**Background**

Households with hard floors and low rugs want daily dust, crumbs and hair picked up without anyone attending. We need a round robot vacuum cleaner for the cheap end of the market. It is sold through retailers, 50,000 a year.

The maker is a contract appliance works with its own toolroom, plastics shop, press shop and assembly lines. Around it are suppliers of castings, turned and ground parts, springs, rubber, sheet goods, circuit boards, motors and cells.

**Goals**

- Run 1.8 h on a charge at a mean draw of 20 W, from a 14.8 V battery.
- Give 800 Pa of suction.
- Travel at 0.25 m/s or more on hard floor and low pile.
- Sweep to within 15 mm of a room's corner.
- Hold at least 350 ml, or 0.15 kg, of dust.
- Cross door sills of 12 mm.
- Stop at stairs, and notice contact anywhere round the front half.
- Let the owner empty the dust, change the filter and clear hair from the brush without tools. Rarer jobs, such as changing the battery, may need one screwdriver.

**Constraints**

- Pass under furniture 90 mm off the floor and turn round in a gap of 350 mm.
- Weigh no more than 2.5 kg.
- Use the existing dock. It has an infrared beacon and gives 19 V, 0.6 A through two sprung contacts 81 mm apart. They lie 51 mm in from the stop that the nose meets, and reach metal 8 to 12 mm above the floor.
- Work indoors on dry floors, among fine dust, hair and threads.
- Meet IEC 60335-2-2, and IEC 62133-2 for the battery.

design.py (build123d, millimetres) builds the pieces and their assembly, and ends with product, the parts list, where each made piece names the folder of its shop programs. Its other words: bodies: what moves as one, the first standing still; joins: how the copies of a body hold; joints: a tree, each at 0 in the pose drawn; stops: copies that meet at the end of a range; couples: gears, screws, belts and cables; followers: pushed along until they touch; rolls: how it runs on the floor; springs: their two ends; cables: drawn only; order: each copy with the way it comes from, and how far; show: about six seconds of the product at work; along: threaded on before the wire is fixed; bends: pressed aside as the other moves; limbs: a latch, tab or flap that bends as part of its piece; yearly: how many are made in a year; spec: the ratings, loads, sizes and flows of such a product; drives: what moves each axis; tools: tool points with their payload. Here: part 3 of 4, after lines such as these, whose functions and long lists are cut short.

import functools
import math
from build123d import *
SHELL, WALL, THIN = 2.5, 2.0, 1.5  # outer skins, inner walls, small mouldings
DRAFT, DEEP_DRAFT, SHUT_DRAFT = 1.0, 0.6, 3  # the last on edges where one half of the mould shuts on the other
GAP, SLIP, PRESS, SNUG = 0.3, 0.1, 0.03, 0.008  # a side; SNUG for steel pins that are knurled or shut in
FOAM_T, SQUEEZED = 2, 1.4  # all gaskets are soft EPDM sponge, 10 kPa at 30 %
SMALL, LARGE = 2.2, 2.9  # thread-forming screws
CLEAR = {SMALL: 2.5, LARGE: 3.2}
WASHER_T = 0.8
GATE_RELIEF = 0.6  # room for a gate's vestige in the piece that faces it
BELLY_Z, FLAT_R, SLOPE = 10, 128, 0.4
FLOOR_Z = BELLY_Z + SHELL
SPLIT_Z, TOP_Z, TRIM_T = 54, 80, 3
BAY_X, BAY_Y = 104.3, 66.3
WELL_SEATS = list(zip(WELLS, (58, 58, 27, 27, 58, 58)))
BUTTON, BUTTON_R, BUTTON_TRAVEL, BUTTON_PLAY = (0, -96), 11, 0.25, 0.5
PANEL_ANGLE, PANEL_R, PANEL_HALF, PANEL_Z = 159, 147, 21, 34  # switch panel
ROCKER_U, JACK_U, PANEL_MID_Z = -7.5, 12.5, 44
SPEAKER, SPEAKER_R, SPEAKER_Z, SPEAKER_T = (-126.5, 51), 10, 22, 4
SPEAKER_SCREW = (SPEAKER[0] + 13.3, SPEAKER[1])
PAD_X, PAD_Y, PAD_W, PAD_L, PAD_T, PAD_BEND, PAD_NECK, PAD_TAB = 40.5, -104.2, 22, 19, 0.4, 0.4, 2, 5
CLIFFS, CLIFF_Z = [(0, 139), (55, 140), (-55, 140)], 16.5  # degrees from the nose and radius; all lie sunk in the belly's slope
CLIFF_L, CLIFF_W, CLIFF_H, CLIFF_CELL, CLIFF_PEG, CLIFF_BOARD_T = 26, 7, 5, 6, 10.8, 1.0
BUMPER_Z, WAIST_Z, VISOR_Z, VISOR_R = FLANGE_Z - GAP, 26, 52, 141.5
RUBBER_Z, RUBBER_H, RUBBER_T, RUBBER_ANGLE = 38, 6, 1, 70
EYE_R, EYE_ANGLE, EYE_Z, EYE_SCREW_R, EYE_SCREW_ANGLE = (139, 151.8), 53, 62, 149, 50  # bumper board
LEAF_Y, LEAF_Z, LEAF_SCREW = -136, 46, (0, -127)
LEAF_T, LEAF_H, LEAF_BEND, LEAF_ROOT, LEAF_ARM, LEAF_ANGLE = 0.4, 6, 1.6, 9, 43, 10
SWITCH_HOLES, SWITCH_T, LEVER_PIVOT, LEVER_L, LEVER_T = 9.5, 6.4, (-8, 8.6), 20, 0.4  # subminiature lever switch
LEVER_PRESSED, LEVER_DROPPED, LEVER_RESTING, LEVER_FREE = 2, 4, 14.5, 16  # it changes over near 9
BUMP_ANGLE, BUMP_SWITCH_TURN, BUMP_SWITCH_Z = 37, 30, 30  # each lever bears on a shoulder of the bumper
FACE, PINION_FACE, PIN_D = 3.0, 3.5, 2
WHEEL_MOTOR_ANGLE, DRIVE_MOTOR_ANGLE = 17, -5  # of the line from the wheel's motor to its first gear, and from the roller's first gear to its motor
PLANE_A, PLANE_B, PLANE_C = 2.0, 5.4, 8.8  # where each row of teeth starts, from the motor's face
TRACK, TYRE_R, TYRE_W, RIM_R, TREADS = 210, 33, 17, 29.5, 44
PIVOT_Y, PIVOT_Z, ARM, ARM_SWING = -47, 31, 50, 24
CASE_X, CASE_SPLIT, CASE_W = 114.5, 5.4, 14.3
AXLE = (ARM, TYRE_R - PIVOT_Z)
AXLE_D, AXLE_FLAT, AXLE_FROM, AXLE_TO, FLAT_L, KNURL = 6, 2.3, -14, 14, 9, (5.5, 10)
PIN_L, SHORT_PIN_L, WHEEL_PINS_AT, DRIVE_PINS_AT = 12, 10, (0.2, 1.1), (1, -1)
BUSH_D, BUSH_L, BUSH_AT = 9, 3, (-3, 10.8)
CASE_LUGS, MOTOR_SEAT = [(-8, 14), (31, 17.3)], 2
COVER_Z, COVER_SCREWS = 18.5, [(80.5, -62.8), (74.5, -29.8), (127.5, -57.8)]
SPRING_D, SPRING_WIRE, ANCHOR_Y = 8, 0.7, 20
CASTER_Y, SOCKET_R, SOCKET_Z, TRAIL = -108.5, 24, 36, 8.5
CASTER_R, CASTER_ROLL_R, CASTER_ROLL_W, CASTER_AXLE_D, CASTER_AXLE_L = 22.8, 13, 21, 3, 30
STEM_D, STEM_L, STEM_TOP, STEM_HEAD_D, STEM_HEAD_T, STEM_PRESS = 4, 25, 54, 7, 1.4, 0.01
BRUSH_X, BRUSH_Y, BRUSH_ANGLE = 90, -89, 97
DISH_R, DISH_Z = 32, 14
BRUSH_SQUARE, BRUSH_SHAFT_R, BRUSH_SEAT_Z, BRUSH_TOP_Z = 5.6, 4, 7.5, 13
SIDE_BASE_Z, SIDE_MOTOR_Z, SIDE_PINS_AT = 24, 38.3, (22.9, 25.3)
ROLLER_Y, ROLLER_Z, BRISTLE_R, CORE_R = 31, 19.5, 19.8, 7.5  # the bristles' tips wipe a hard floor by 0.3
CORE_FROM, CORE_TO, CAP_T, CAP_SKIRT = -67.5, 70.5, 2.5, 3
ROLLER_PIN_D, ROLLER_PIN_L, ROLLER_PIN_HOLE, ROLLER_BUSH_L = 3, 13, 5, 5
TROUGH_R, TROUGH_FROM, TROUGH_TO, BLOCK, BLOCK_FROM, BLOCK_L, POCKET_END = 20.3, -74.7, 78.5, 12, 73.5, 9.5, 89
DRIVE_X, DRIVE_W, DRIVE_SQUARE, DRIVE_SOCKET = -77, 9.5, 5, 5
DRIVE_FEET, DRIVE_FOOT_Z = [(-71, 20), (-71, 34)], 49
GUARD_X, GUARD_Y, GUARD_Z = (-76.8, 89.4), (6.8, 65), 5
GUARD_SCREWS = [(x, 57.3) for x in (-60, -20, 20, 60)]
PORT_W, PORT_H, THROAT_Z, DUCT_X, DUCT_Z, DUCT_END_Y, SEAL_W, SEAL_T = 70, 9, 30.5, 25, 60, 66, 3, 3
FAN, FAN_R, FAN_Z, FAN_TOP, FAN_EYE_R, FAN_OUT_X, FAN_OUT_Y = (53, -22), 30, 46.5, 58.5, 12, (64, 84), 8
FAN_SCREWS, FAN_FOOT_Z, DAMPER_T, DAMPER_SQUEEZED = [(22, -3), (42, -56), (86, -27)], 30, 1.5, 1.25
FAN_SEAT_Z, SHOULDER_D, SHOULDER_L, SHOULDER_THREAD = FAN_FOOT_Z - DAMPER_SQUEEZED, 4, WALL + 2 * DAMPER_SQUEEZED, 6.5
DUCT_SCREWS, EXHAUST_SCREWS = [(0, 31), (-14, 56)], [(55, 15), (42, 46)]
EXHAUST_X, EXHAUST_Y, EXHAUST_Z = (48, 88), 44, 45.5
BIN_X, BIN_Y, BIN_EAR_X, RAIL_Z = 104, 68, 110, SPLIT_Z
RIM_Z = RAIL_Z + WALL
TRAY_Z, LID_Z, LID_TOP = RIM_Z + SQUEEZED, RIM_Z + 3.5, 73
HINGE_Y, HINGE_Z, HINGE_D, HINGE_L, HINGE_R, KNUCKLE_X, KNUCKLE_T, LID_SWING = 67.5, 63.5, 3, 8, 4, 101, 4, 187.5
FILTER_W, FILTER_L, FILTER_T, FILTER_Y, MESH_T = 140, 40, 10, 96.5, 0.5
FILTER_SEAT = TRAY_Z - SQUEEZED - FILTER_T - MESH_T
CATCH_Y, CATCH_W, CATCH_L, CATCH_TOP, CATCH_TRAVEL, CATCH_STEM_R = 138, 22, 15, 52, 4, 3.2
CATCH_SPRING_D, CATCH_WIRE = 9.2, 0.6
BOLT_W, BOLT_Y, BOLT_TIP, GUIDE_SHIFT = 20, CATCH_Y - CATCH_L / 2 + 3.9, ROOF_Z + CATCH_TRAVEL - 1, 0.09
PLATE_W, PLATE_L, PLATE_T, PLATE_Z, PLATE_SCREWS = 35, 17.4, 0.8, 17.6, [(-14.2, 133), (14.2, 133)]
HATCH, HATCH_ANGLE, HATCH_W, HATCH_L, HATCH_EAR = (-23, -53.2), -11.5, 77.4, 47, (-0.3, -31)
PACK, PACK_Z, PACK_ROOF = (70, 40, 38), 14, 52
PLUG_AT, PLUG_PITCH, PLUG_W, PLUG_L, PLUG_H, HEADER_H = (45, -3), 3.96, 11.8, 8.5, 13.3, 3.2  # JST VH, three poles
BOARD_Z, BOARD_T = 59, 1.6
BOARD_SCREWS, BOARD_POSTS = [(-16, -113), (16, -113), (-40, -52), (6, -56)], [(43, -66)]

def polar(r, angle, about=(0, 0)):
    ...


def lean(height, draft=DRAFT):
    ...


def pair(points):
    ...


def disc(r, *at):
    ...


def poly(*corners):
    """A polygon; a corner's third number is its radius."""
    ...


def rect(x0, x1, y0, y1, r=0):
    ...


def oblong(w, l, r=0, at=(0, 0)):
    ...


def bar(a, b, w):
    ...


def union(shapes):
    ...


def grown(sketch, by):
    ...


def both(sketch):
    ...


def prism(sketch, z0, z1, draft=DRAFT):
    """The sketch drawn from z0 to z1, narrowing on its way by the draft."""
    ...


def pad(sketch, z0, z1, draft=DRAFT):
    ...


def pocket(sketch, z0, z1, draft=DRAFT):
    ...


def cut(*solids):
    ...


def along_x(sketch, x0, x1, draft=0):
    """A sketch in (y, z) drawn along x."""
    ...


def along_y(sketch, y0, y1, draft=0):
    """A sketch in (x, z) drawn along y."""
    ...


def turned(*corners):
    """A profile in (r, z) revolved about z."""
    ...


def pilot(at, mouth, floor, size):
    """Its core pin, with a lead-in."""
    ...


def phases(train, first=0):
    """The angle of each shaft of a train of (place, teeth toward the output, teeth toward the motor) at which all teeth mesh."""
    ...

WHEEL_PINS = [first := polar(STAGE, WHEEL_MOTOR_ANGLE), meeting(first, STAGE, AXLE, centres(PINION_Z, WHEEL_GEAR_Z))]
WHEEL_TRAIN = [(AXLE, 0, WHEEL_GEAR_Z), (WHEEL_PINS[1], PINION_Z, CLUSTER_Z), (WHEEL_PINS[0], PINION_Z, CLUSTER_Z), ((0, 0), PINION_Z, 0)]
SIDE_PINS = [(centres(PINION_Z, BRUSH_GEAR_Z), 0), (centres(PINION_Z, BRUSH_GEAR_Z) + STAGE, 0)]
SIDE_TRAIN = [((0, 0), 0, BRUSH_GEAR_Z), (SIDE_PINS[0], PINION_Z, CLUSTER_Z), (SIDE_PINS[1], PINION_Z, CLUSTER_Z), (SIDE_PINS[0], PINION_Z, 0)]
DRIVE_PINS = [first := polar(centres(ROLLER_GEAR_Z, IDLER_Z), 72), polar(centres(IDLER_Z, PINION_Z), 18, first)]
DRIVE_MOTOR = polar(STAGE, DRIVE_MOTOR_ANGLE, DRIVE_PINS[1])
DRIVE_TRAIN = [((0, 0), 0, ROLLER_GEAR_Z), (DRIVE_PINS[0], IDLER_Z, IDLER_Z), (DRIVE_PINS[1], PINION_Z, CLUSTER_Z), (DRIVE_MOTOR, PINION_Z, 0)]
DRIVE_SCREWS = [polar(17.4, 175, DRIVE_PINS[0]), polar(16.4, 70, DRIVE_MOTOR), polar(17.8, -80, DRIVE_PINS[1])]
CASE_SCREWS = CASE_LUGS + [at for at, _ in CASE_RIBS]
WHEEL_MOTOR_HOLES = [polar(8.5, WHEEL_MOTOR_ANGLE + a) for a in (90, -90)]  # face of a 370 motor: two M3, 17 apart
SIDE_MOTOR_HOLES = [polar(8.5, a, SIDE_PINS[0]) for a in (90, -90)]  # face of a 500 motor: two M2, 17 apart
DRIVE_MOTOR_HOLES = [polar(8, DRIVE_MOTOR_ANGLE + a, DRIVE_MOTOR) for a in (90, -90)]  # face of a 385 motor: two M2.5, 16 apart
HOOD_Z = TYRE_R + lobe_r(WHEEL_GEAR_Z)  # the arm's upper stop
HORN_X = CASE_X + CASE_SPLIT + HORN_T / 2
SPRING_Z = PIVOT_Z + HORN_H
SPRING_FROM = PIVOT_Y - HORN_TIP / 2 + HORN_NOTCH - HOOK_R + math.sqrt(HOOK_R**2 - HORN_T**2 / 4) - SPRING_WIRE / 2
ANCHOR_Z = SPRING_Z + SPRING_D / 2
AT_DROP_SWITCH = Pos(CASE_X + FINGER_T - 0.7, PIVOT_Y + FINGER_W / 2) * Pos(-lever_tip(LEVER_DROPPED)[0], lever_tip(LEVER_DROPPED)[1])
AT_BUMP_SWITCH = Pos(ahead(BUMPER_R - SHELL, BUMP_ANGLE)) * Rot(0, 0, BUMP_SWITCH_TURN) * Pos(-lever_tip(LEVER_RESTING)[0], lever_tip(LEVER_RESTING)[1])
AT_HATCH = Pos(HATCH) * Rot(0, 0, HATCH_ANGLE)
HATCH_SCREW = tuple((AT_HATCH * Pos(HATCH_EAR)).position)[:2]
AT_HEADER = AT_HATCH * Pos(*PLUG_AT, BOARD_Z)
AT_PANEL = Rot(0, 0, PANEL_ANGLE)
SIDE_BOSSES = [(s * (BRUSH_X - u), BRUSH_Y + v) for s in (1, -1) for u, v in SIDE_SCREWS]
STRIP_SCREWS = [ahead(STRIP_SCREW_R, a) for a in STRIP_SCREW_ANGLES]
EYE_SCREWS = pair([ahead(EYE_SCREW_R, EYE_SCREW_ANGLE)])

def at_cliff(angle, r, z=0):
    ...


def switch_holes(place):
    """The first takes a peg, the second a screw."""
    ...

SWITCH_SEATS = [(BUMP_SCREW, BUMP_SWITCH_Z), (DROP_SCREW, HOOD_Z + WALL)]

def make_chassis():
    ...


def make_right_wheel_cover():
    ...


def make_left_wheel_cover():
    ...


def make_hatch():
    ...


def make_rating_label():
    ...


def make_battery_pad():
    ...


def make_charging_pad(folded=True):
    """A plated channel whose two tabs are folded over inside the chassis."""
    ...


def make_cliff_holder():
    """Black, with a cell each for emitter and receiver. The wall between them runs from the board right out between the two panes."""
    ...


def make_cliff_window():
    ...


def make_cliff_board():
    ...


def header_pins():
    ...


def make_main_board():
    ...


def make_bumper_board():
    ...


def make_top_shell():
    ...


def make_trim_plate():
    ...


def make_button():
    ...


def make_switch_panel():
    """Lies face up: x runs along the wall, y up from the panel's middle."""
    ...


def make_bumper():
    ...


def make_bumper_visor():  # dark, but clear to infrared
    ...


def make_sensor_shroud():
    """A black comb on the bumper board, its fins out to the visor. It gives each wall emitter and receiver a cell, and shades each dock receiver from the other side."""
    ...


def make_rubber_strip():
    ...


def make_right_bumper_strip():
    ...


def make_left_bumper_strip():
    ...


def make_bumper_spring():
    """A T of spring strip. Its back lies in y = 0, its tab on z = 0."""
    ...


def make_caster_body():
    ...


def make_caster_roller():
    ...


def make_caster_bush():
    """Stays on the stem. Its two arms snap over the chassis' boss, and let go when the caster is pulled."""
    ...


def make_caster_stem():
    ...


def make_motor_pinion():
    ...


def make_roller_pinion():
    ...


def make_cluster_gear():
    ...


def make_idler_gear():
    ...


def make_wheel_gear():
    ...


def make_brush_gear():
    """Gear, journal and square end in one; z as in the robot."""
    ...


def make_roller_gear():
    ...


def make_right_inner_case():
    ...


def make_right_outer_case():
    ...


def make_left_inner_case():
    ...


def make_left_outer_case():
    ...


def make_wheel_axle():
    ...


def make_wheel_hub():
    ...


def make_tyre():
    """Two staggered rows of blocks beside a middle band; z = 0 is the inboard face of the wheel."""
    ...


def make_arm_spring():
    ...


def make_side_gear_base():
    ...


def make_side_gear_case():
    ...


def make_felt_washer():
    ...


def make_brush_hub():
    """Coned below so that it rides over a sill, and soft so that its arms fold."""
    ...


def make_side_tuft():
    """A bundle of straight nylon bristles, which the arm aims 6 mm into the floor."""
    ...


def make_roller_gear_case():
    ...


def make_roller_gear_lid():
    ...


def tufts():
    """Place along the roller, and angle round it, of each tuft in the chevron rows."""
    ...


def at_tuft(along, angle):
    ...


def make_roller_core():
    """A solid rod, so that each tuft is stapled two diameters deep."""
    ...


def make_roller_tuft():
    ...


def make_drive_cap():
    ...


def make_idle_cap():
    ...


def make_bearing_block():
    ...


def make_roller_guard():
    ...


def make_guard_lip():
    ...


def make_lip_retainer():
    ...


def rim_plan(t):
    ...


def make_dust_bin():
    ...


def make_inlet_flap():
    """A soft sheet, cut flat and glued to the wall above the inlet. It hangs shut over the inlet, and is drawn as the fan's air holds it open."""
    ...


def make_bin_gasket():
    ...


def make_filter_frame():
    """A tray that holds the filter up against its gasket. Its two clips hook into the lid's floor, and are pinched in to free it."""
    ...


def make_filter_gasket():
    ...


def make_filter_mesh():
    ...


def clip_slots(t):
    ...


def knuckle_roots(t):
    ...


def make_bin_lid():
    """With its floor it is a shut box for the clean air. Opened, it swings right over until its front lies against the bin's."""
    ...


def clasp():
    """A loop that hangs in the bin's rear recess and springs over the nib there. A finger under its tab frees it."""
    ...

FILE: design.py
def make_lid_floor():
    with BuildPart() as floor:
        pad(rim_plan(0), TRAY_Z, LID_Z, 0)
        pad(oblong(PORT_W + 0.9, 1.8, 0, (DUCT_X, BIN_Y + 0.9)), LID_Z, DUCT_Z + THIN)  # the outlet's sill, a land for the port's gasket
        pad(rim_plan(1.8 + SLIP) - rim_plan(3.1) - knuckle_roots(SLIP) - oblong(PORT_W + 4, 10, 0, (DUCT_X, BIN_Y)), LID_Z, LID_Z + 1.2)  # a tongue that locates the lid for welding
        add(clasp())
        pocket(disc(1.15, (0, FILTER_Y)), LID_Z, LID_Z - GATE_RELIEF, 0)  # under the gate in the lid's post
        pocket(both(rect(2, FILTER_W / 2 - 3.5, FILTER_Y - FILTER_L / 2 + 3.5, FILTER_Y + FILTER_L / 2 - 3.5, 1)) + clip_slots(0), TRAY_Z, LID_Z, 0)
    return floor.part


def make_bin_latch():
    front, foot = CATCH_Y - CATCH_L / 2, PLATE_Z - PLATE_T
    with BuildPart() as latch:
        pad(oblong(CATCH_W, CATCH_L, 1, (0, CATCH_Y)), PLATE_Z + CATCH_TRAVEL, CATCH_TOP, 0.5)
        pocket(oblong(CATCH_W - 3.2, CATCH_L - 3.2, 0.5, (0, CATCH_Y)), PLATE_Z + CATCH_TRAVEL, CATCH_TOP - WALL, 0.5)
        pad(disc(CATCH_STEM_R + 0.3, (0, CATCH_Y)), CATCH_TOP - 1, foot, 0.5)
        blade = poly((front + 0.4, CATCH_TOP - 0.5), (BOLT_Y + 0.25, CATCH_TOP - 0.5), (BOLT_Y, BOLT_TIP - 1.5), (BOLT_Y - 0.6, BOLT_TIP), (BOLT_Y - 1.4, BOLT_TIP), (front + 0.7, BOLT_TIP - 0.7))
        add(along_x(blade, -CATCH_W, CATCH_W) & prism(oblong(BOLT_W, 40, 0, (0, CATCH_Y)), CATCH_TOP - 1, TOP_Z, DEEP_DRAFT))  # the bolt, its tip tapered to nose in behind the keeper
        pocket(disc(2, (0, CATCH_Y)), CATCH_TOP, foot + 11, 0.5)
        cut(pilot((0, CATCH_Y), foot, foot + 9.6, LARGE))
    return latch.part


def make_latch_plate():
    with BuildPart() as plate:
        extrude(oblong(PLATE_W, PLATE_L, 1) - disc(CATCH_STEM_R + 0.15) - disc(CLEAR[SMALL] / 2, *[(x, y - CATCH_Y) for x, y in PLATE_SCREWS]), PLATE_T)
    return plate.part


def make_latch_spring():
    with BuildPart() as spring:
        extrude(disc(CATCH_SPRING_D / 2) - disc(CATCH_SPRING_D / 2 - CATCH_WIRE), CATCH_TOP - WALL - PLATE_Z)
    return spring.part


# Ducts and seals
def make_port_gasket():
    with BuildPart() as gasket:
        extrude(oblong(PORT_W + 2 * SEAL_W, PORT_H + 2 * SEAL_W, 2 + SEAL_W) - oblong(PORT_W, PORT_H, 2), SEAL_T)
    return gasket.part


def make_fan_gasket():
    with BuildPart() as gasket:
        extrude(disc(FAN_EYE_R + 5) - disc(FAN_EYE_R), 2.3)
    return gasket.part


def make_fan_damper():
    with BuildPart() as damper:
        extrude(disc(4.2) - disc(SHOULDER_D / 2), DAMPER_T)
    return damper.part


def suction_plan(t):
    """The inside of the duct, or with t its outside."""
    x0, x1, r = DUCT_X - PORT_W / 2 - t, DUCT_X + PORT_W / 2 + t, FAN_EYE_R + 4 + t
    end = DUCT_END_Y + (0 if t else 2)
    return poly((x0, end), (x0, DUCT_END_Y - 8, 6), polar(r, 205, FAN), polar(r, 5, FAN), (x1, DUCT_END_Y - 8), (x1, end)) + disc(r + 0.05, FAN)


def exhaust_plan(t):
    """A diffuser from the fan's outlet into the body, which the air leaves by the vent."""
    over = 0 if t else 2
    left, right = ([(x + way * t, y) for x, y in ((FAN_OUT_X[k], FAN_OUT_Y - over), (FAN_OUT_X[k], FAN_OUT_Y + 2), (EXHAUST_X[k], EXHAUST_Y - 2), (EXHAUST_X[k], EXHAUST_Y + over))] for k, way in enumerate((-1, 1)))
    return poly(*right, *left[::-1])


def ears(screws, roots):
    return union(disc(3.6, at) + bar(at, root, 7) for at, root in zip(screws, roots))


def make_suction_duct():
    floor, top = DUCT_Z + THIN, DUCT_Z + THIN + PORT_H
    with BuildPart() as duct:
        pad(suction_plan(THIN + 0.2) + ears(DUCT_SCREWS, [(16, 36), (-6, 56)]), DUCT_Z, floor, 0)
        pad(suction_plan(THIN + 0.2) + oblong(PORT_W + 2 * SEAL_W + 1, WALL, 0, (DUCT_X, DUCT_END_Y - WALL / 2)), DUCT_Z, top)
        pad(oblong(PORT_W + 2 * SEAL_W + 1, WALL, 0, (DUCT_X, DUCT_END_Y - WALL / 2)), DUCT_Z, floor - SEAL_W, 0)
        pocket(suction_plan(0), top, floor)
        pocket(disc(FAN_EYE_R, FAN) + disc(CLEAR[LARGE] / 2, *DUCT_SCREWS), DUCT_Z, floor, 0)
    return duct.part


def make_suction_duct_lid():
    with BuildPart() as lid:
        pad(suction_plan(THIN), 0, THIN, 0)
        pad(oblong(PORT_W + 2 * SEAL_W + 1, WALL, 0, (DUCT_X, DUCT_END_Y - WALL / 2)), 0, SEAL_W - 0.2, 0)
        inside = suction_plan(0) & rect(-50, 100, -50, DUCT_END_Y - 10)
        pad(grown(inside, -0.15) - grown(inside, -1.3) - rect(-50, 100, DUCT_END_Y - 12, 80), 0, -1, 0)
    return lid.part


def make_exhaust_duct():
    floor = EXHAUST_Z + THIN
    with BuildPart() as duct:
        pad(exhaust_plan(THIN + 0.2) + ears(EXHAUST_SCREWS, [(66, 15), (52, 40)]), EXHAUST_Z, floor, 0)
        pad(exhaust_plan(THIN + 0.2), EXHAUST_Z, floor + PORT_H)
        pocket(exhaust_plan(0), floor + PORT_H, floor)
        pocket(disc(CLEAR[LARGE] / 2, *EXHAUST_SCREWS), EXHAUST_Z, floor, 0)
    return duct.part


def make_exhaust_duct_lid():
    with BuildPart() as lid:
        pad(exhaust_plan(THIN), 0, THIN, 0)
        pad((grown(exhaust_plan(0), -0.15) - grown(exhaust_plan(0), -1.3)) & rect(0, 125, FAN_OUT_Y + 4, EXHAUST_Y - 4), 0, -1, 0)
    return lid.part


# Bought parts
def screw(d, length, head_d, head_h, pointed):
    """A pan head with a cross recess."""
    tip = (0.1 * d, -length), (d / 2, 0.8 * d - length)
    with BuildPart() as part:
        add(turned((0, -length), *(tip if pointed else ((0.38 * d, -length), (d / 2, 0.12 * d - length))), (d / 2, 0), (head_d / 2, 0), (head_d / 2, 0.5 * head_h), (0.32 * head_d, head_h), (0, head_h)))
        pocket(oblong(0.55 * head_d, 0.12 * head_d) + oblong(0.12 * head_d, 0.55 * head_d), head_h, 0.35 * head_h, 0)
    return part.part


def make_fan_screw():
    """Its shoulder seats on the boss, at z = 0, and sets the squeeze of the two dampers that hold the fan's foot."""
    with BuildPart() as part:
        add(Pos(0, 0, SHOULDER_L) * screw(LARGE, SHOULDER_L + SHOULDER_THREAD, 7, 2.4, True))
        pad(disc(SHOULDER_D / 2), 0, SHOULDER_L, 0)
    return part.part


def tube(bore, outside, length):
    with BuildPart() as part:
        extrude(disc(outside / 2) - disc(bore / 2), length)
    return part.part


def dowel(d, length):
    with BuildPart() as pin:
        extrude(disc(d / 2), length)
        chamfer(pin.edges().filter_by(GeomType.CIRCLE), d / 10)
    return pin.part


def make_roller_pin():
    """Its head, at z = 0, keeps bush and bearing block on the roller."""
    with BuildPart() as pin:
        r = ROLLER_PIN_D / 2
        add(turned((0, -ROLLER_PIN_L), (r - 0.3, -ROLLER_PIN_L), (r, 0.3 - ROLLER_PIN_L), (r, 0), (r + 0.6, 0), (r + 0.6, 0.8), (0, 0.8)))
    return pin.part


def motor_can(d, length, boss_d, shaft_d, holes_apart, screw_d):
    """A can motor's fixed part, its face on z = 0, with two solder tags at the back."""
    with BuildPart() as can:
        add(turned((0, -length), (d / 2, -length, 0.8), (d / 2, 0, 0.8), (boss_d / 2, 0), (boss_d / 2, 1.4), (0, 1.4)))
        pad(disc(3.2), -length, -length - 1.5, 0)
        pad(union(oblong(0.5, 2, 0, (x, 0)) for x in (3 - d / 2, d / 2 - 3)), -length, -length - 3.5, 0)
        pocket(disc(0.36 * d), -4, 3 - length, 0)
        pocket(disc(shaft_d / 2 + 0.03), 2, -length - 2, 0)
        pocket(disc(screw_d / 2, (0, holes_apart / 2), (0, -holes_apart / 2)), 0, -3.5, 0)
    return can.part


def motor_rotor(d, length, shaft_d, tail=0):
    with BuildPart() as rotor:
        pad(disc(shaft_d / 2), -length - tail, PLANE_A + FACE + 0.1, 0)
        pad(disc(0.34 * d), -4.3, 3.3 - length, 0)
    return rotor.part


def make_encoder_board():
    """Hall sensor and socket on the motor's tags; z = 0 is the can's back."""
    with BuildPart() as board:
        pad(disc(11.5) - disc(3.4) - union(oblong(0.5, 2, 0, (x, 0)) for x in (-9.2, 9.2)), -1, -2, 0)
        pad(oblong(3, 1.5, 0, (0, -7.5)), -2, -5, 0)
        pad(oblong(10, 3.4, 0, (0, 9)), -2, -7, 0)
    return board.part


def make_fan_housing():
    """A brushless blower; z as in the robot."""
    x0, x1, y1 = FAN_OUT_X[0] - FAN[0], FAN_OUT_X[1] - FAN[0], FAN_OUT_Y - FAN[1]
    feet = [(x - FAN[0], y - FAN[1]) for x, y in FAN_SCREWS]
    with BuildPart() as fan:
        pad(disc(FAN_R - 1) + rect(x0 - THIN, x1 + THIN, 0, y1), FAN_Z - 1, FAN_TOP, 0)
        pad(disc(14), FAN_Z, FAN_FOOT_Z - 6, 0)
        pad(union(disc(3.6, at) + bar((0, 0), at, 7) for at in feet) - disc(SHOULDER_D / 2 + GAP, *feet), FAN_FOOT_Z, FAN_FOOT_Z + WALL, 0)
        pocket(disc(FAN_R - 2.5) + rect(x0, x1, 1.5, y1), EXHAUST_Z + THIN, EXHAUST_Z + THIN + PORT_H, 0)
        pocket(disc(FAN_EYE_R), FAN_TOP, FAN_Z + 2, 0)
        pocket(disc(1.55), FAN_Z + 1, FAN_FOOT_Z, 0)
    return fan.part


def make_fan_impeller():
    floor = EXHAUST_Z + THIN + 0.6
    with BuildPart() as impeller:
        pad(disc(1.5), FAN_FOOT_Z + 0.1, floor + 4, 0)
        pad(disc(FAN_R - 6), floor, floor + 1, 0)
        pad(union(bar(polar(9, a), polar(FAN_R - 6.5, a + 45), 1) for a in range(0, 360, 40)), floor + 1, floor + PORT_H - 1.2, 0)
    return impeller.part


def make_battery():
    """Four 18650 cells, two by two, in a sleeve."""
    with BuildPart() as pack:
        add(along_x(rect(-PACK[1] / 2, PACK[1] / 2, 0, PACK[2], 9), -PACK[0] / 2, PACK[0] / 2))
    return pack.part


def make_battery_socket():
    """A JST VH header with its locking wall. It hangs from the board's underside, z = 0."""
    back = PLUG_L / 2
    with BuildPart() as socket:
        pad(oblong(PLUG_W, PLUG_L), 0, -HEADER_H, 0)
        pad(union(oblong(1.14, 1.14, 0, at) for at in header_pins()), 3.7, -HEADER_H - 7.7, 0)
        add(along_x(poly((back - 1.2, -1), (back, -1), (back, -6.6), (back + 0.6, -6.6), (back, -9.4), (back - 1.2, -9.4)), -3.5, 3.5))
    return socket.part

def make_battery_plug():
    """The housing on the pack's lead, with its latch."""
    back, foot = PLUG_L / 2, -HEADER_H - PLUG_H
    latch = poly((back - 2, foot), (back + 1.7, foot), (back + 1.7, -4.6), (back + 0.7, -4.6), (back + 0.1, -6), (back + 0.1, -6.5), (back + 0.7, -6.5), (back + 0.7, foot + 1.5), (back - 2, foot + 1.5))
    with BuildPart() as plug:
        pad(rect(-PLUG_W / 2, PLUG_W / 2, -back, back - 1.3), -HEADER_H, foot, 0)
        add(along_x(latch, -2.5, 2.5))
        pocket(union(oblong(1.2, 1.2, 0, at) for at in header_pins()), -HEADER_H, -HEADER_H - 8, 0)
    return plug.part


def make_pleated_filter():
    pleats = [(x, FILTER_T - 1 if k % 2 else 0.2) for k, x in enumerate(range(2 - FILTER_W // 2, FILTER_W // 2, 4))]
    with BuildPart() as cartridge:
        extrude(oblong(FILTER_W, FILTER_L, 1) - oblong(FILTER_W - 6, FILTER_L - 4), FILTER_T)
        add(along_y(poly(*pleats, *[(x, z + 0.8) for x, z in pleats[::-1]]), 1 - FILTER_L / 2, FILTER_L / 2 - 1))
    return cartridge.part


def make_speaker():
    with BuildPart() as speaker:
        add(turned((0, 1.2), (SPEAKER_R - 1.5, 0.4), (SPEAKER_R - 1.5, 0), (SPEAKER_R, 0), (SPEAKER_R, SPEAKER_T), (5, SPEAKER_T), (5, SPEAKER_T + 1.5), (0, SPEAKER_T + 1.5)))
    return speaker.part


def make_switch_body():
    with BuildPart() as body:
        extrude(rect(-9.9, 9.9, -2.9, 7.3) + rect(-9.9, LEVER_PIVOT[0] - 0.25, 7, 9.2) - disc(1.2, *switch_holes(Pos())), SWITCH_T)
        pad(union(oblong(0.5, 3.4, 0, (x, -4.5)) for x in (-8, 0, 8)), 2, SWITCH_T - 2, 0)
    return body.part


def make_switch_lever():
    with BuildPart() as lever:
        pad(rect(0, LEVER_L, -LEVER_T / 2, LEVER_T / 2), 1.4, SWITCH_T - 1.4, 0)
    return lever.part


def make_tact_switch():
    with BuildPart() as body:
        extrude(oblong(6, 6), 3.5)
        pocket(disc(1.8), 3.5, 2 - BUTTON_TRAVEL, 0)
    return body.part


def make_tact_plunger():
    with BuildPart() as plunger:
        pad(disc(1.75), 2, 5, 0)
    return plunger.part


def make_rocker_switch():
    with BuildPart() as rocker:
        extrude(oblong(21, 15), 2)
        pad(oblong(19, 12.7), 0, -11, 0)
        pad(union(oblong(0.8, 4.8, 0, (x, 0)) for x in (-3.5, 3.5)), -11, -17.1, 0)
        add(along_y(poly((-8.3, 2), (8.3, 2), (8.3, 5.1), (0, 3.1), (-8.3, 3.1)), -5, 5))
    return rocker.part


def make_jack():
    """Takes the 5.5 x 2.1 barrel plug."""
    with BuildPart() as jack:
        add(turned((0, -13), (3.25, -13), (3.25, -8), (4, -8), (4, 0), (5, 0), (5, 2), (2.85, 2), (2.85, -7), (1, -7), (1, 0.5), (0, 0.5)))
    return jack.part


def make_jack_nut():
    with BuildPart() as nut:
        with BuildSketch():
            RegularPolygon(5.5, 6, major_radius=False)
            Circle(4, mode=Mode.SUBTRACT)
        extrude(amount=2)
    return nut.part


# Places
SIDES = (1, -1)  # R, then L
UPSIDE_DOWN = Rot(180, 0, 0)
WHEEL_ANGLES = phases(WHEEL_TRAIN)
SIDE_ANGLES = {s: phases(SIDE_TRAIN, BRUSH_ANGLE - 180 if s > 0 else 180 - BRUSH_ANGLE) for s in SIDES}
DRIVE_ANGLES = phases(DRIVE_TRAIN)
WHEEL_MOTOR_L, SIDE_MOTOR_L, DRIVE_MOTOR_L = 30.8, 19.5, 38
HUB_FACE = (TRACK - TYRE_W) / 2 - CASE_X
AT_ROLLER = Plane((0, ROLLER_Y, ROLLER_Z), x_dir=(0, 1, 0), z_dir=(1, 0, 0)).location
ON_PANEL = AT_PANEL * Plane((PANEL_R, 0, PANEL_MID_Z), x_dir=(0, 1, 0), z_dir=(1, 0, 0)).location


def on_arm(s, at=(0, 0), z=0, angle=0):
    return Plane((s * CASE_X, PIVOT_Y, PIVOT_Z), x_dir=(0, 1, 0), z_dir=(s, 0, 0)).location * Pos(at[0], s * at[1], z) * Rot(0, 0, s * angle)


def on_side(s, at=(0, 0), z=0, angle=0):
    return Pos(s * BRUSH_X, BRUSH_Y) * Rot(0, 0, 90 + 90 * s) * Pos(*at, z) * Rot(0, 0, angle)


def on_drive(at=(0, 0), z=0, angle=0):
    return Plane((DRIVE_X, ROLLER_Y, ROLLER_Z), x_dir=(0, -1, 0), z_dir=(-1, 0, 0)).location * Pos(*at, z) * Rot(0, 0, angle)


def on_brush(s, angle=0):
    return on_side(s, angle=SIDE_ANGLES[s][0] + angle)


def on_switch(s, place, z):
    """A lever switch with its lever forward and outboard; place is that of the right one."""
    at = Pos(s * place.position.X, place.position.Y, z) * Rot(0, 0, s * place.orientation.Z)
    return at * (Pos(0, 0, SWITCH_T) * UPSIDE_DOWN if s > 0 else Rot(0, 0, 180))


def on_drop_switch(s):
    return on_switch(s, AT_DROP_SWITCH, HOOD_Z + WALL)


def on_bump_switch(s):
    return on_switch(s, AT_BUMP_SWITCH, BUMP_SWITCH_Z)


def upright(x, y, z, tilt=0):
    """For a flat piece that stands across the robot and faces the rear."""
    return Pos(x, y, z) * Rot(-90 - tilt, 0, 0)


def spot(place):
    return list(place.position)


if __name__ == "__main__":
    small_screw, long_screw, switch_screw, large_screw = *[screw(SMALL, length, 4.2, 1.8, True) for length in (6.5, 9.5, 13)], screw(LARGE, 9.5, 5.5, 2.4, True)
    m2_screw, m25_screw, m3_screw, wheel_screw = screw(2, 4, 4, 1.6, False), screw(2.5, 4, 5, 2.1, False), screw(3, 5, 5.6, 2.4, False), screw(2.5, 6, 5, 2.1, False)
    washer, gear_pin, short_pin, hinge_pin, axle_bush = tube(3.2, 9, WASHER_T), dowel(PIN_D, PIN_L), dowel(PIN_D, SHORT_PIN_L), dowel(HINGE_D, HINGE_L), tube(AXLE_D + 0.03, BUSH_D, BUSH_L)
    fan_screw = make_fan_screw()
    cluster, motor_pinion, wheel_gear, brush_gear, axle, hub, tyre = make_cluster_gear(), make_motor_pinion(), make_wheel_gear(), make_brush_gear(), make_wheel_axle(), make_wheel_hub(), make_tyre()
    wheel_motor, wheel_rotor = motor_can(24.4, WHEEL_MOTOR_L, 6.4, 2, 17, 3), motor_rotor(24.4, WHEEL_MOTOR_L, 2, 5.5)
    side_motor, side_rotor = motor_can(32, SIDE_MOTOR_L, 6.2, 2, 17, 2), motor_rotor(32, SIDE_MOTOR_L, 2)
    encoder, magnet, arm_spring, switch, lever = make_encoder_board(), tube(2.06, 12, 2.5), make_arm_spring(), make_switch_body(), make_switch_lever()
    side_base, side_case, felt, brush_hub, side_tuft, roller_tuft = make_side_gear_base(), make_side_gear_case(), make_felt_washer(), make_brush_hub(), make_side_tuft(), make_roller_tuft()
    contact, holder, window, cliff_board, port_gasket, damper = make_charging_pad(), make_cliff_holder(), make_cliff_window(), make_cliff_board(), make_port_gasket(), make_fan_damper()
    assembly = Compound(children=[
        make_chassis(),  # Chassis-1
        make_top_shell(),  # Top shell-1
        Pos(0, 0, TOP_Z - TRIM_T) * make_trim_plate(),  # Trim plate-1
        *[Pos(*at, z) * UPSIDE_DOWN * large_screw for at, z in WELL_SEATS],  # Shell screw
        Pos(*BUTTON, BOARD_Z + BOARD_T + 5) * make_button(),  # Button-1
        Pos(*BUTTON, BOARD_Z + BOARD_T) * make_tact_switch(),  # Start switch-1
        Pos(*BUTTON, BOARD_Z + BOARD_T) * make_tact_plunger(),  # Start switch plunger-1
        Pos(0, 0, BOARD_Z) * make_main_board(),  # Main board-1
        *[Pos(*at, BOARD_Z + BOARD_T) * small_screw for at in BOARD_SCREWS],  # Board screw
        AT_HATCH * Pos(0, 0, PACK_Z) * make_battery(),  # Battery-1
        AT_HATCH * Pos(0, 0, FLOOR_Z) * make_battery_pad(),  # Battery pad-1
        AT_HEADER * make_battery_socket(),  # Battery socket-1
        AT_HEADER * make_battery_plug(),  # Battery plug-1
        AT_HATCH * make_hatch(),  # Hatch-1
        AT_HATCH * Pos(0, 0, BELLY_Z) * make_rating_label(),  # Rating label-1
        Pos(*HATCH_SCREW, FLOOR_Z) * UPSIDE_DOWN * small_screw,  # Hatch screw-1
        *[Pos(s * PAD_X, PAD_Y, BELLY_Z - PAD_T) * contact for s in SIDES],  # Charging pad
        *[at_cliff(*cliff, CLIFF_Z) * holder for cliff in CLIFFS],  # Cliff holder
        *[at_cliff(*cliff, CLIFF_Z) * Pos(s * CLIFF_CELL, 0) * window for cliff in CLIFFS for s in SIDES],  # Cliff window
        *[at_cliff(*cliff, CLIFF_Z + CLIFF_H) * cliff_board for cliff in CLIFFS],  # Cliff board
        Pos(*SPEAKER, SPEAKER_Z) * make_speaker(),  # Speaker-1
        Pos(*SPEAKER_SCREW, SPEAKER_Z + SPEAKER_T) * washer,  # Washer-1
        Pos(*SPEAKER_SCREW, SPEAKER_Z + SPEAKER_T + WASHER_T) * large_screw,  # Speaker screw-1
        ON_PANEL * make_switch_panel(),  # Switch panel-1
        ON_PANEL * Pos(ROCKER_U, 0) * make_rocker_switch(),  # Power switch-1
        ON_PANEL * Pos(JACK_U, 0) * make_jack(),  # Charging jack-1
        ON_PANEL * Pos(JACK_U, 0, -THIN - 2) * make_jack_nut(),  # Jack nut-1
        make_bumper(),  # Bumper-1
        make_bumper_visor(),  # Bumper visor-1
        Pos(0, 0, RUBBER_Z) * make_rubber_strip(),  # Rubber strip-1
        Pos(0, 0, EYE_Z) * make_bumper_board(),  # Bumper board-1
        Pos(0, 0, EYE_Z + BOARD_T) * make_sensor_shroud(),  # Sensor shroud-1
        *[Pos(*at, EYE_Z) * UPSIDE_DOWN * long_screw for at in EYE_SCREWS],  # Bumper board screw
        make_right_bumper_strip(),  # Right bumper strip-1
        make_left_bumper_strip(),  # Left bumper strip-1
        *[Pos(*at, BUMPER_Z - 1.4) * UPSIDE_DOWN * small_screw for at in pair(STRIP_SCREWS)],  # Strip screw
        Pos(0, LEAF_Y, LEAF_Z) * make_bumper_spring(),  # Bumper spring-1
        Pos(*LEAF_SCREW, LEAF_Z + LEAF_T) * small_screw,  # Bumper spring screw-1
        *[on_bump_switch(s) * switch for s in SIDES],  # Bump switch
        *[on_bump_switch(s) * Pos(LEVER_PIVOT) * Rot(0, 0, LEVER_RESTING) * lever for s in SIDES],  # Bump lever
        Pos(0, CASTER_Y) * make_caster_body(),  # Caster body-1
        Pos(0, CASTER_Y) * make_caster_bush(),  # Caster bush-1
        Pos(0, CASTER_Y, STEM_TOP + GAP) * make_caster_stem(),  # Caster stem-1
        Pos(0, CASTER_Y + TRAIL, CASTER_ROLL_R) * Rot(0, 90, 0) * make_caster_roller(),  # Caster roller-1
        Pos(-CASTER_AXLE_L / 2, CASTER_Y + TRAIL, CASTER_ROLL_R) * Rot(0, 90, 0) * dowel(CASTER_AXLE_D, CASTER_AXLE_L),  # Caster axle-1
        on_arm(1) * make_right_inner_case(),  # Right inner case-1
        on_arm(1) * make_right_outer_case(),  # Right outer case-1
        on_arm(-1) * make_left_inner_case(),  # Left inner case-1
        on_arm(-1) * make_left_outer_case(),  # Left outer case-1
        *[on_arm(s, at, CASE_SPLIT + THIN) * small_screw for s in SIDES for at in CASE_SCREWS],  # Case screw
        *[on_arm(s, angle=WHEEL_MOTOR_ANGLE) * wheel_motor for s in SIDES],  # Wheel motor
        *[on_arm(s) * wheel_rotor for s in SIDES],  # Wheel rotor
        *[on_arm(s, at, MOTOR_SEAT) * m3_screw for s in SIDES for at in WHEEL_MOTOR_HOLES],  # Wheel motor screw
        *[on_arm(s, z=-WHEEL_MOTOR_L, angle=WHEEL_MOTOR_ANGLE) * Rot(0, 0, 90 - 90 * s) * encoder for s in SIDES],  # Encoder board
        *[on_arm(s, z=-WHEEL_MOTOR_L - 5.2) * magnet for s in SIDES],  # Encoder magnet
        *[on_arm(s, z=PLANE_A - 0.1, angle=WHEEL_ANGLES[3]) * motor_pinion for s in SIDES],  # Motor pinion
        *[on_arm(s, WHEEL_PINS[k], z, WHEEL_ANGLES[2 - k]) * cluster for s in SIDES for k, z in enumerate((PLANE_A, PLANE_B))],  # Cluster gear
        *[on_arm(s, at, z) * gear_pin for s in SIDES for at, z in zip(WHEEL_PINS, WHEEL_PINS_AT)],  # Gear pin
        *[on_arm(s, AXLE, PLANE_C, WHEEL_ANGLES[0]) * wheel_gear for s in SIDES],  # Wheel gear
        *[on_arm(s, AXLE) * axle for s in SIDES],  # Wheel axle
        *[on_arm(s, AXLE, z) * axle_bush for s in SIDES for z in BUSH_AT],  # Axle bush
        *[on_arm(s, AXLE, HUB_FACE) * hub for s in SIDES],  # Wheel hub
        *[on_arm(s, AXLE, HUB_FACE) * tyre for s in SIDES],  # Tyre
        *[on_arm(s, AXLE, AXLE_FROM - 1.8) * UPSIDE_DOWN * wheel_screw for s in SIDES],  # Wheel screw
        make_right_wheel_cover(),  # Right wheel cover-1
        make_left_wheel_cover(),  # Left wheel cover-1
        *[Pos(*at, COVER_Z - THIN) * UPSIDE_DOWN * small_screw for at in pair(COVER_SCREWS)],  # Cover screw
        *[upright(s * HORN_X, SPRING_FROM, SPRING_Z) * arm_spring for s in SIDES],  # Arm spring
        *[Pos(s * HORN_X, ANCHOR_Y, ANCHOR_Z) * washer for s in SIDES],  # Washer
        *[Pos(s * HORN_X, ANCHOR_Y, ANCHOR_Z + WASHER_T) * large_screw for s in SIDES],  # Anchor screw
        *[on_drop_switch(s) * switch for s in SIDES],  # Drop switch
        *[on_drop_switch(s) * Pos(LEVER_PIVOT) * Rot(0, 0, LEVER_FREE) * lever for s in SIDES],  # Drop lever
        *[Pos(s * x, y, z + SWITCH_T) * switch_screw for (x, y), z in SWITCH_SEATS for s in SIDES],  # Switch screw
        *[on_side(s) * side_base for s in SIDES],  # Side gear base
        *[on_side(s) * side_case for s in SIDES],  # Side gear case
        *[Pos(*at, SIDE_BASE_Z + THIN + WALL) * long_screw for at in SIDE_BOSSES],  # Side drive screw
        *[on_side(s, SIDE_PINS[0], SIDE_MOTOR_Z) * UPSIDE_DOWN * side_motor for s in SIDES],  # Side motor
        *[on_side(s, SIDE_PINS[0], SIDE_MOTOR_Z) * UPSIDE_DOWN * side_rotor for s in SIDES],  # Side rotor
        *[on_side(s, at, SIDE_MOTOR_Z - THIN) * UPSIDE_DOWN * m2_screw for s in SIDES for at in SIDE_MOTOR_HOLES],  # Side motor screw
        *[on_side(s, SIDE_PINS[0], SIDE_MOTOR_Z - PLANE_A + 0.1, SIDE_ANGLES[s][3]) * UPSIDE_DOWN * motor_pinion for s in SIDES],  # Motor pinion
        *[on_side(s, SIDE_PINS[1 - k], SIDE_MOTOR_Z - z, SIDE_ANGLES[s][2 - k]) * UPSIDE_DOWN * cluster for s in SIDES for k, z in enumerate((PLANE_A, PLANE_B))],  # Cluster gear
        *[on_side(s, SIDE_PINS[1], SIDE_PINS_AT[1]) * gear_pin for s in SIDES],  # Gear pin
        *[on_side(s, SIDE_PINS[0], SIDE_PINS_AT[0]) * short_pin for s in SIDES],  # Short gear pin
        *[on_brush(s) * brush_gear for s in SIDES],  # Brush gear
        *[on_side(s, z=DISH_Z + SHELL) * felt for s in SIDES],  # Felt washer
        *[on_brush(s) * brush_hub for s in SIDES],  # Brush hub
        *[on_brush(s, a) * side_tuft for s in SIDES for a in (0, 120, 240)],  # Side tuft
        *[on_side(s, z=BRUSH_SEAT_Z - 1.8) * UPSIDE_DOWN * small_screw for s in SIDES],  # Brush screw
        on_drive() * make_roller_gear_case(),  # Roller gear case-1
        on_drive() * make_roller_gear_lid(),  # Roller gear lid-1
        *[on_drive(at, DRIVE_W + THIN) * small_screw for at in DRIVE_SCREWS],  # Case screw
        *[Pos(*at, DRIVE_FOOT_Z + 2.5) * large_screw for at in DRIVE_FEET],  # Roller drive screw
        on_drive(DRIVE_MOTOR, angle=DRIVE_MOTOR_ANGLE) * motor_can(27.7, DRIVE_MOTOR_L, 10, 2.3, 16, 2.5),  # Roller motor-1
        on_drive(DRIVE_MOTOR) * motor_rotor(27.7, DRIVE_MOTOR_L, 2.3),  # Roller rotor-1
        *[on_drive(at, THIN) * m25_screw for at in DRIVE_MOTOR_HOLES],  # Roller motor screw
        on_drive(DRIVE_MOTOR, PLANE_A - 0.1, DRIVE_ANGLES[3]) * make_roller_pinion(),  # Roller pinion-1
        on_drive(DRIVE_PINS[1], PLANE_A, DRIVE_ANGLES[2]) * cluster,  # Cluster gear
        on_drive(DRIVE_PINS[0], PLANE_B, DRIVE_ANGLES[1]) * make_idler_gear(),  # Idler gear-1
        on_drive(angle=DRIVE_ANGLES[0]) * make_roller_gear(),  # Roller gear-1
        on_drive(DRIVE_PINS[0], DRIVE_PINS_AT[0]) * short_pin,  # Short gear pin-3
        on_drive(DRIVE_PINS[1], DRIVE_PINS_AT[1]) * gear_pin,  # Gear pin-7
        on_drive(z=PLANE_B - 4.2) * tube(10.08, 13, 4),  # Drive bush-1
        AT_ROLLER * make_roller_core(),  # Roller core-1
        *[AT_ROLLER * at_tuft(*tuft) * roller_tuft for tuft in tufts()],  # Roller tuft
        AT_ROLLER * Pos(0, 0, CORE_FROM) * make_drive_cap(),  # Drive cap-1
        AT_ROLLER * Pos(0, 0, CORE_TO) * make_idle_cap(),  # Idle cap-1
        AT_ROLLER * Pos(0, 0, BLOCK_FROM + ROLLER_BUSH_L + GAP) * make_roller_pin(),  # Roller pin-1
        AT_ROLLER * Pos(0, 0, BLOCK_FROM) * make_bearing_block(),  # Bearing block-1
        AT_ROLLER * Pos(0, 0, BLOCK_FROM) * tube(ROLLER_PIN_D + 0.05, 6, ROLLER_BUSH_L),  # Roller bush-1
        make_roller_guard(),  # Roller guard-1
        make_guard_lip(),  # Guard lip-1
        make_lip_retainer(),  # Lip retainer-1
        *[Pos(*at, GUARD_Z + 1.9) * UPSIDE_DOWN * small_screw for at in GUARD_SCREWS],  # Guard screw
        Pos(FAN) * make_fan_housing(),  # Fan-1
        Pos(FAN) * make_fan_impeller(),  # Fan impeller-1
        *[Pos(*at, z) * damper for z in (FAN_FOOT_Z - DAMPER_T, FAN_FOOT_Z + WALL) for at in FAN_SCREWS],  # Fan damper
        *[Pos(*at, FAN_SEAT_Z) * fan_screw for at in FAN_SCREWS],  # Fan screw
        Pos(*FAN, FAN_TOP) * make_fan_gasket(),  # Fan gasket-1
        make_suction_duct(),  # Suction duct-1
        Pos(0, 0, DUCT_Z + THIN + PORT_H) * make_suction_duct_lid(),  # Suction duct lid-1
        make_exhaust_duct(),  # Exhaust duct-1
        Pos(0, 0, EXHAUST_Z + THIN + PORT_H) * make_exhaust_duct_lid(),  # Exhaust duct lid-1
        *[Pos(*at, z + THIN) * large_screw for screws, z in ((DUCT_SCREWS, DUCT_Z), (EXHAUST_SCREWS, EXHAUST_Z)) for at in screws],  # Duct screw
        upright(0, BAY_Y - lean(SPLIT_Z - THROAT_Z, DEEP_DRAFT), THROAT_Z, DEEP_DRAFT) * port_gasket,  # Port gasket-1
        upright(DUCT_X, DUCT_END_Y, DUCT_Z + THIN + PORT_H / 2) * port_gasket,  # Port gasket-2
        make_dust_bin(),  # Dust bin-1
        make_inlet_flap(),  # Inlet flap-1
        Pos(0, 0, RIM_Z) * make_bin_gasket(),  # Bin gasket-1
        make_filter_frame(),  # Filter frame-1
        Pos(0, FILTER_Y, FILTER_SEAT) * make_filter_mesh(),  # Filter mesh-1
        Pos(0, FILTER_Y, TRAY_Z - FOAM_T) * make_filter_gasket(),  # Filter gasket-1
        Pos(0, FILTER_Y, FILTER_SEAT + MESH_T) * make_pleated_filter(),  # Pleated filter-1
        make_bin_lid(),  # Bin lid-1
        make_lid_floor(),  # Lid floor-1
        *[Pos(s * (BIN_EAR_X - GAP - HINGE_L), HINGE_Y, HINGE_Z) * Rot(0, s * 90, 0) * hinge_pin for s in SIDES],  # Hinge pin
        make_bin_latch(),  # Bin latch-1
        Pos(0, CATCH_Y, PLATE_Z) * make_latch_spring(),  # Latch spring-1
        Pos(0, CATCH_Y, PLATE_Z - PLATE_T) * make_latch_plate(),  # Latch plate-1
        *[Pos(*at, PLATE_Z - PLATE_T) * UPSIDE_DOWN * small_screw for at in PLATE_SCREWS],  # Plate screw
        Pos(0, CATCH_Y, PLATE_Z - PLATE_T - WASHER_T) * washer,  # Washer
        Pos(0, CATCH_Y, PLATE_Z - PLATE_T - WASHER_T) * UPSIDE_DOWN * large_screw,  # Latch screw-1
    ])


X, Y, Z = [1, 0, 0], [0, 1, 0], [0, 0, 1]
UP, DOWN, FRONT, REAR = Z, [0, 0, -1], [0, -1, 0], Y
BLACK, GLOSS, YELLOW, BLUE, IVORY = "#505257 plastic", "#232427 plastic", "#f7e35a plastic", "#6d8fa1 plastic", "#ece8da plastic"
NAMED = {1: "right", -1: "left"}


def made(material, finish, *names, **more):
    return {name: {"folder": name.lower().replace(" ", "_"), "material": material, "finish": finish, **more} for name in names}


def bought(what, *names, **more):
    return {name: {"bought": what, **more} for name in names}


def tapped(d, pitch, apart):
    return [{"male": False, "d": d, "pitch": pitch, "from": [0, y, 0], "to": [0, y, -3.5]} for y in (apart / 2, -apart / 2)]


def copies(name, *numbers):
    return [f"{name}-{n}" for n in numbers]


def one(name, s, before=0):
    """The copy on side s."""
    return f"{name}-{before + (3 - s) // 2}"


def some(name, s, count, before=0):
    """The copies on side s, where each side has several."""
    first = before + count * (1 - s) // 2
    return copies(name, *range(first + 1, first + count + 1))


def sided(name, s):
    return f"{NAMED[s].title()} {name}-1"


def put(names, way=None, travel=60, **more):
    return {"put": [names] if isinstance(names, str) else names, **({"from": list(way), "travel": travel} if way else {}), **more}


def group(name, *steps):
    return {"group": name, "steps": list(steps)}


def hinge(name, on, at, axis, **more):
    return {"name": name, "type": "hinge", "on": on, "moves": name, "at": list(at), "axis": axis, **more}


def slide(name, on, at, axis, travel, **more):
    return {"name": name, "type": "slide", "on": on, "moves": name, "at": list(at), "axis": axis, "range": travel, **more}


def meshes(joints, gears, train):
    """The couples of a spur train, from its output back to its motor."""
    return [{"follows": joints[k + 1], "drive": joints[k], "ratio": -train[k][2] / train[k + 1][1], "between": [gears[k + 1], gears[k]]} for k in range(len(train) - 1)]


def shafts(name):
    return [name, f"{name} second gear", f"{name} first gear", f"{name} rotor"]


def wheel_gears(s):
    return [one("Wheel gear", s), *some("Cluster gear", s, 2)[::-1], one("Motor pinion", s)]


def side_gears(s):
    return [one("Brush gear", s), *some("Cluster gear", s, 2, 4)[::-1], one("Motor pinion", s, 2)]


ROLLER_GEARS = ["Roller gear-1", "Idler gear-1", "Cluster gear-9", "Roller pinion-1"]
ROLLER_TUFTS = copies("Roller tuft", *range(1, len(tufts()) + 1))


def bodies_of(s):
    wheel, brush = shafts(f"{NAMED[s]} wheel"), shafts(f"{NAMED[s]} brush")
    return {
        f"{NAMED[s]} arm": [sided("inner case", s), sided("outer case", s), one("Wheel motor", s), one("Encoder board", s), *some("Case screw", s, len(CASE_SCREWS)), *some("Wheel motor screw", s, 2), *some("Gear pin", s, 2), *some("Axle bush", s, 2)],
        wheel[0]: [one(name, s) for name in ("Wheel axle", "Wheel gear", "Wheel hub", "Tyre", "Wheel screw")],
        wheel[1]: [wheel_gears(s)[1]],
        wheel[2]: [wheel_gears(s)[2]],
        wheel[3]: [one("Wheel rotor", s), wheel_gears(s)[3], one("Encoder magnet", s)],
        brush[0]: [one("Brush gear", s), one("Brush hub", s), one("Brush screw", s), *some("Side tuft", s, 3)],
        brush[1]: [side_gears(s)[1]],
        brush[2]: [side_gears(s)[2]],
        brush[3]: [one("Side rotor", s), side_gears(s)[3]],
        f"{NAMED[s]} drop lever": [one("Drop lever", s)],
        f"{NAMED[s]} bump lever": [one("Bump lever", s)],
    }


def joints_of(s):
    arm, lever_at = f"{NAMED[s]} arm", Pos(*LEVER_PIVOT, SWITCH_T / 2)
    return [
        hinge(arm, "frame", spot(on_arm(s)), [-1, 0, 0], range=[0, ARM_SWING], lifted=True),
        *[hinge(name, arm, spot(on_arm(s, shaft[0])), X) for name, shaft in zip(shafts(f"{NAMED[s]} wheel"), WHEEL_TRAIN)],
        *[hinge(name, "frame", spot(on_side(s, shaft[0], z)), [0, 0, -s]) for name, shaft, z in zip(shafts(f"{NAMED[s]} brush"), SIDE_TRAIN, (20, 30, 33, 36))],
        hinge(f"{NAMED[s]} drop lever", "frame", spot(on_drop_switch(s) * lever_at), [0, 0, s], range=[0, LEVER_FREE - LEVER_PRESSED]),
        hinge(f"{NAMED[s]} bump lever", "frame", spot(on_bump_switch(s) * lever_at), [0, 0, s], range=[0, LEVER_RESTING - LEVER_PRESSED]),
    ]


def joins_of(s):
    inner, outer, bushes = sided("inner case", s), sided("outer case", s), some("Axle bush", s, 2)
    pressed = [
        *[(pin, inner) for pin in some("Gear pin", s, 2)], (bushes[0], inner), (bushes[1], outer),
        (one("Motor pinion", s), one("Wheel rotor", s)), (one("Wheel gear", s), one("Wheel axle", s)), (one("Hinge pin", s), "Dust bin-1"),
        (one("Motor pinion", s, 2), one("Side rotor", s)), (one("Gear pin", s, 4), one("Side gear base", s)), (one("Short gear pin", s), one("Side gear base", s)),
    ]
    return [
        *[[*two, "press"] for two in pressed],
        [one("Encoder board", s), one("Wheel motor", s), "solder"], [one("Encoder magnet", s), one("Wheel rotor", s), "glue"],
        [one("Tyre", s), one("Wheel hub", s), "overmould"], *[[tuft, one("Brush hub", s), "overmould"] for tuft in some("Side tuft", s, 3)],
        [one("Charging pad", s), "Chassis-1", "stake"],  # its tabs are folded over
    ]


def wheel_steps(s):
    out, inward, name, bushes, gears = [s, 0, 0], [-s, 0, 0], NAMED[s], some("Axle bush", s, 2), wheel_gears(s)
    return [
        group(f"{name} axle", put(one("Wheel axle", s)), put(gears[0], out, 30)),
        group(f"{name} outer case", put(sided("outer case", s)), put(bushes[1], inward, 30)),
        group(f"{name} tyred wheel", put(one("Wheel hub", s)), put(one("Tyre", s), out, 30)),  # the tyre is moulded in place
        group(
            f"{name} wheel module", put(sided("inner case", s)), put(bushes[0], inward), put(some("Gear pin", s, 2), out, 30),
            put([one("Wheel motor", s), one("Wheel rotor", s)], inward), put(some("Wheel motor screw", s, 2), out, 30), put(gears[3], out, 30),
            put(one("Encoder board", s), inward, 20), put(one("Encoder magnet", s), inward, 20), put(gears[2], out, 30), put(gears[1], out, 30),
            put(f"@{name} axle", out, 40), put(f"@{name} outer case", out, 30), put(some("Case screw", s, len(CASE_SCREWS)), out, 30), put(f"@{name} tyred wheel", inward), put(one("Wheel screw", s), inward, 40),
        ),
        put(f"@{name} wheel module", DOWN, 70), put(sided("wheel cover", s), DOWN), put(copies("Cover screw", *range((3 - s) // 2, 7, 2)), DOWN),
        put(one("Arm spring", s), UP, 30), put(one("Washer", s, 1), UP, 30), put(one("Anchor screw", s), UP, 30), put([one("Drop switch", s), one("Drop lever", s)], UP, 30), put(one("Switch screw", s, 2), UP, 30),
    ]

def side_steps(s):
    name, gears = NAMED[s], side_gears(s)
    return [
        group(f"{name} side motor", put(one("Side gear case", s)), put([one("Side motor", s), one("Side rotor", s)], UP, 30), put(some("Side motor screw", s, 2), DOWN, 30), put(gears[3], DOWN, 30)),
        group(f"{name} side drive", put(one("Side gear base", s)), put([one("Gear pin", s, 4), one("Short gear pin", s)], UP, 30), put(gears[0], UP, 40), put(gears[1], UP, 30), put(gears[2], UP, 30), put(f"@{name} side motor", UP, 30)),
        put(one("Felt washer", s), UP), put(f"@{name} side drive", UP, 70), put(some("Side drive screw", s, 3), UP), put([one("Bump switch", s), one("Bump lever", s)], UP), put(one("Switch screw", s), UP),
    ]


def cliff_steps(n):
    sensor = group(f"cliff sensor {n}", put(f"Cliff holder-{n}"), put(copies("Cliff window", 2 * n - 1, 2 * n), DOWN, 10), put(f"Cliff board-{n}", UP, 10))
    return [sensor, put(f"@cliff sensor {n}", UP)]


def brush_steps(s):
    hub = group(f"{NAMED[s]} side brush", put(some("Side tuft", s, 3)), put(one("Brush hub", s), UP, 20))  # the hub is moulded round the tufts
    return [hub, put(f"@{NAMED[s]} side brush", DOWN, 30), put(one("Brush screw", s), DOWN, 30)]


PANEL_OUT = [*polar(1, PANEL_ANGLE), 0]
LEFTWARD = [-1, 0, 0]
ORDER = [
    put("Chassis-1"), put(copies("Charging pad", 1, 2), DOWN, 20), *[step for n in (1, 2, 3) for step in cliff_steps(n)],
    put("Speaker-1", UP), put("Washer-1", UP), put("Speaker screw-1", UP),
    group("switch panel", put("Switch panel-1"), put(["Power switch-1", "Charging jack-1"], PANEL_OUT, 30), put("Jack nut-1", [-v for v in PANEL_OUT], 30)), put("@switch panel", UP),
    group("caster", put("Caster body-1"), put("Caster roller-1", DOWN, 40), put("Caster axle-1", X), put("Caster bush-1", UP, 30), put("Caster stem-1", UP, 30)), put("@caster", DOWN, 50),
    *side_steps(1), *side_steps(-1),
    group(
        "roller drive", put("Roller gear case-1"), put(["Drive bush-1", "Short gear pin-3", "Gear pin-7"], LEFTWARD, 30), put(["Roller motor-1", "Roller rotor-1"], X, 30), put(copies("Roller motor screw", 1, 2), LEFTWARD, 30),
        put("Roller pinion-1", LEFTWARD, 30), *[put(name, LEFTWARD, 30) for name in ROLLER_GEARS[2::-1]], put("Roller gear lid-1", LEFTWARD, 30), put(copies("Case screw", 9, 10, 11), LEFTWARD, 30),
    ),
    put("@roller drive", UP, 80), put(copies("Roller drive screw", 1, 2), UP),
    *wheel_steps(1), *wheel_steps(-1),
    put(copies("Fan damper", 1, 2, 3), UP), put(["Fan-1", "Fan impeller-1"], UP), put(copies("Fan damper", 4, 5, 6), UP), put(copies("Fan screw", 1, 2, 3), UP), put("Fan gasket-1", UP),
    group("exhaust", put("Exhaust duct-1"), put("Exhaust duct lid-1", UP, 20)), put("@exhaust", UP), put(copies("Duct screw", 3, 4), UP),
    group("suction", put("Suction duct-1"), put("Suction duct lid-1", UP, 20)), put("@suction", UP), put(copies("Duct screw", 1, 2), UP), put(copies("Port gasket", 1, 2), REAR, 100),
    put("Bumper spring-1", UP), put("Bumper spring screw-1", UP),
    group("board", put("Main board-1"), put(["Start switch-1", "Start switch plunger-1"], UP, 20), put("Battery socket-1", DOWN, 20)), put("@board", UP), put(copies("Board screw", 1, 2, 3, 4), UP),
    group("top", put("Top shell-1"), put("Trim plate-1", UP, 20), put("Button-1", DOWN, 40)), put("@top", UP), put(copies("Shell screw", *range(1, 7)), DOWN, 70),
    group("visor", put("Bumper visor-1"), put("Sensor shroud-1", DOWN, 30), put("Bumper board-1", DOWN, 30), put(copies("Bumper board screw", 1, 2), DOWN, 30)),
    group("bumper", put("Bumper-1"), put("@visor", UP, 30), put("Rubber strip-1", FRONT, 120)), put("@bumper", FRONT, 180),  # the strip is laid round
    put("Right bumper strip-1", DOWN, 30), put("Left bumper strip-1", DOWN, 30), put(copies("Strip screw", *range(1, 7)), DOWN, 30),
    put("Battery plug-1", path=[[0, 0, -10], [*polar(-22, HATCH_ANGLE), 0], [0, 0, -55]]),  # through the empty well, while the pack lies outside on its lead
    put("Battery-1", DOWN), group("hatch", put("Hatch-1"), put("Battery pad-1", UP, 20), put("Rating label-1", DOWN, 20)), put("@hatch", turn={"at": spot(AT_HATCH * Pos(0, HATCH_L / 2, FLOOR_Z)), "axis": [*polar(1, HATCH_ANGLE), 0], "angle": 6}, path=[[*polar(2.4, HATCH_ANGLE - 90), -0.25], [0, 0, -30]]), put("Hatch screw-1", DOWN, 30),
    group(
        "roller", put("Roller core-1"), *[put(name, [0, *polar(1, angle)], 25) for name, (_, angle) in zip(ROLLER_TUFTS, tufts())],
        put("Drive cap-1", LEFTWARD, 30), put("Idle cap-1", X, 30), put("Roller bush-1", X, 30), put("Roller pin-1", X, 30), put("Bearing block-1", X, 30),
    ),
    put("@roller", path=[[DRIVE_SOCKET + 0.3, 0, 0], [0, 0, -50]]),
    group("guard", put("Roller guard-1"), put("Guard lip-1", UP, 30), put("Lip retainer-1", UP, 30), put(copies("Guard screw", 1, 2, 3, 4), DOWN, 20)),
    put("@guard", turn={"at": [0, GUARD_Y[0], BELLY_Z], "axis": X, "angle": -12}, path=[[0, 0.4, 0], [0, 0, -30]]),
    *brush_steps(1), *brush_steps(-1),
    group("latch", put("Bin latch-1"), put("Latch spring-1", DOWN, 40), put("Latch plate-1", DOWN, 20), put("Washer-4", DOWN, 20), put("Latch screw-1", DOWN, 20)),
    group("filter", put("Filter frame-1"), put("Filter mesh-1", UP, 30), put("Pleated filter-1", UP, 30)),
    group("lid", put("Lid floor-1"), put("Bin lid-1", UP, 30), put("Filter gasket-1", DOWN, 30), put("@filter", DOWN, 40)),
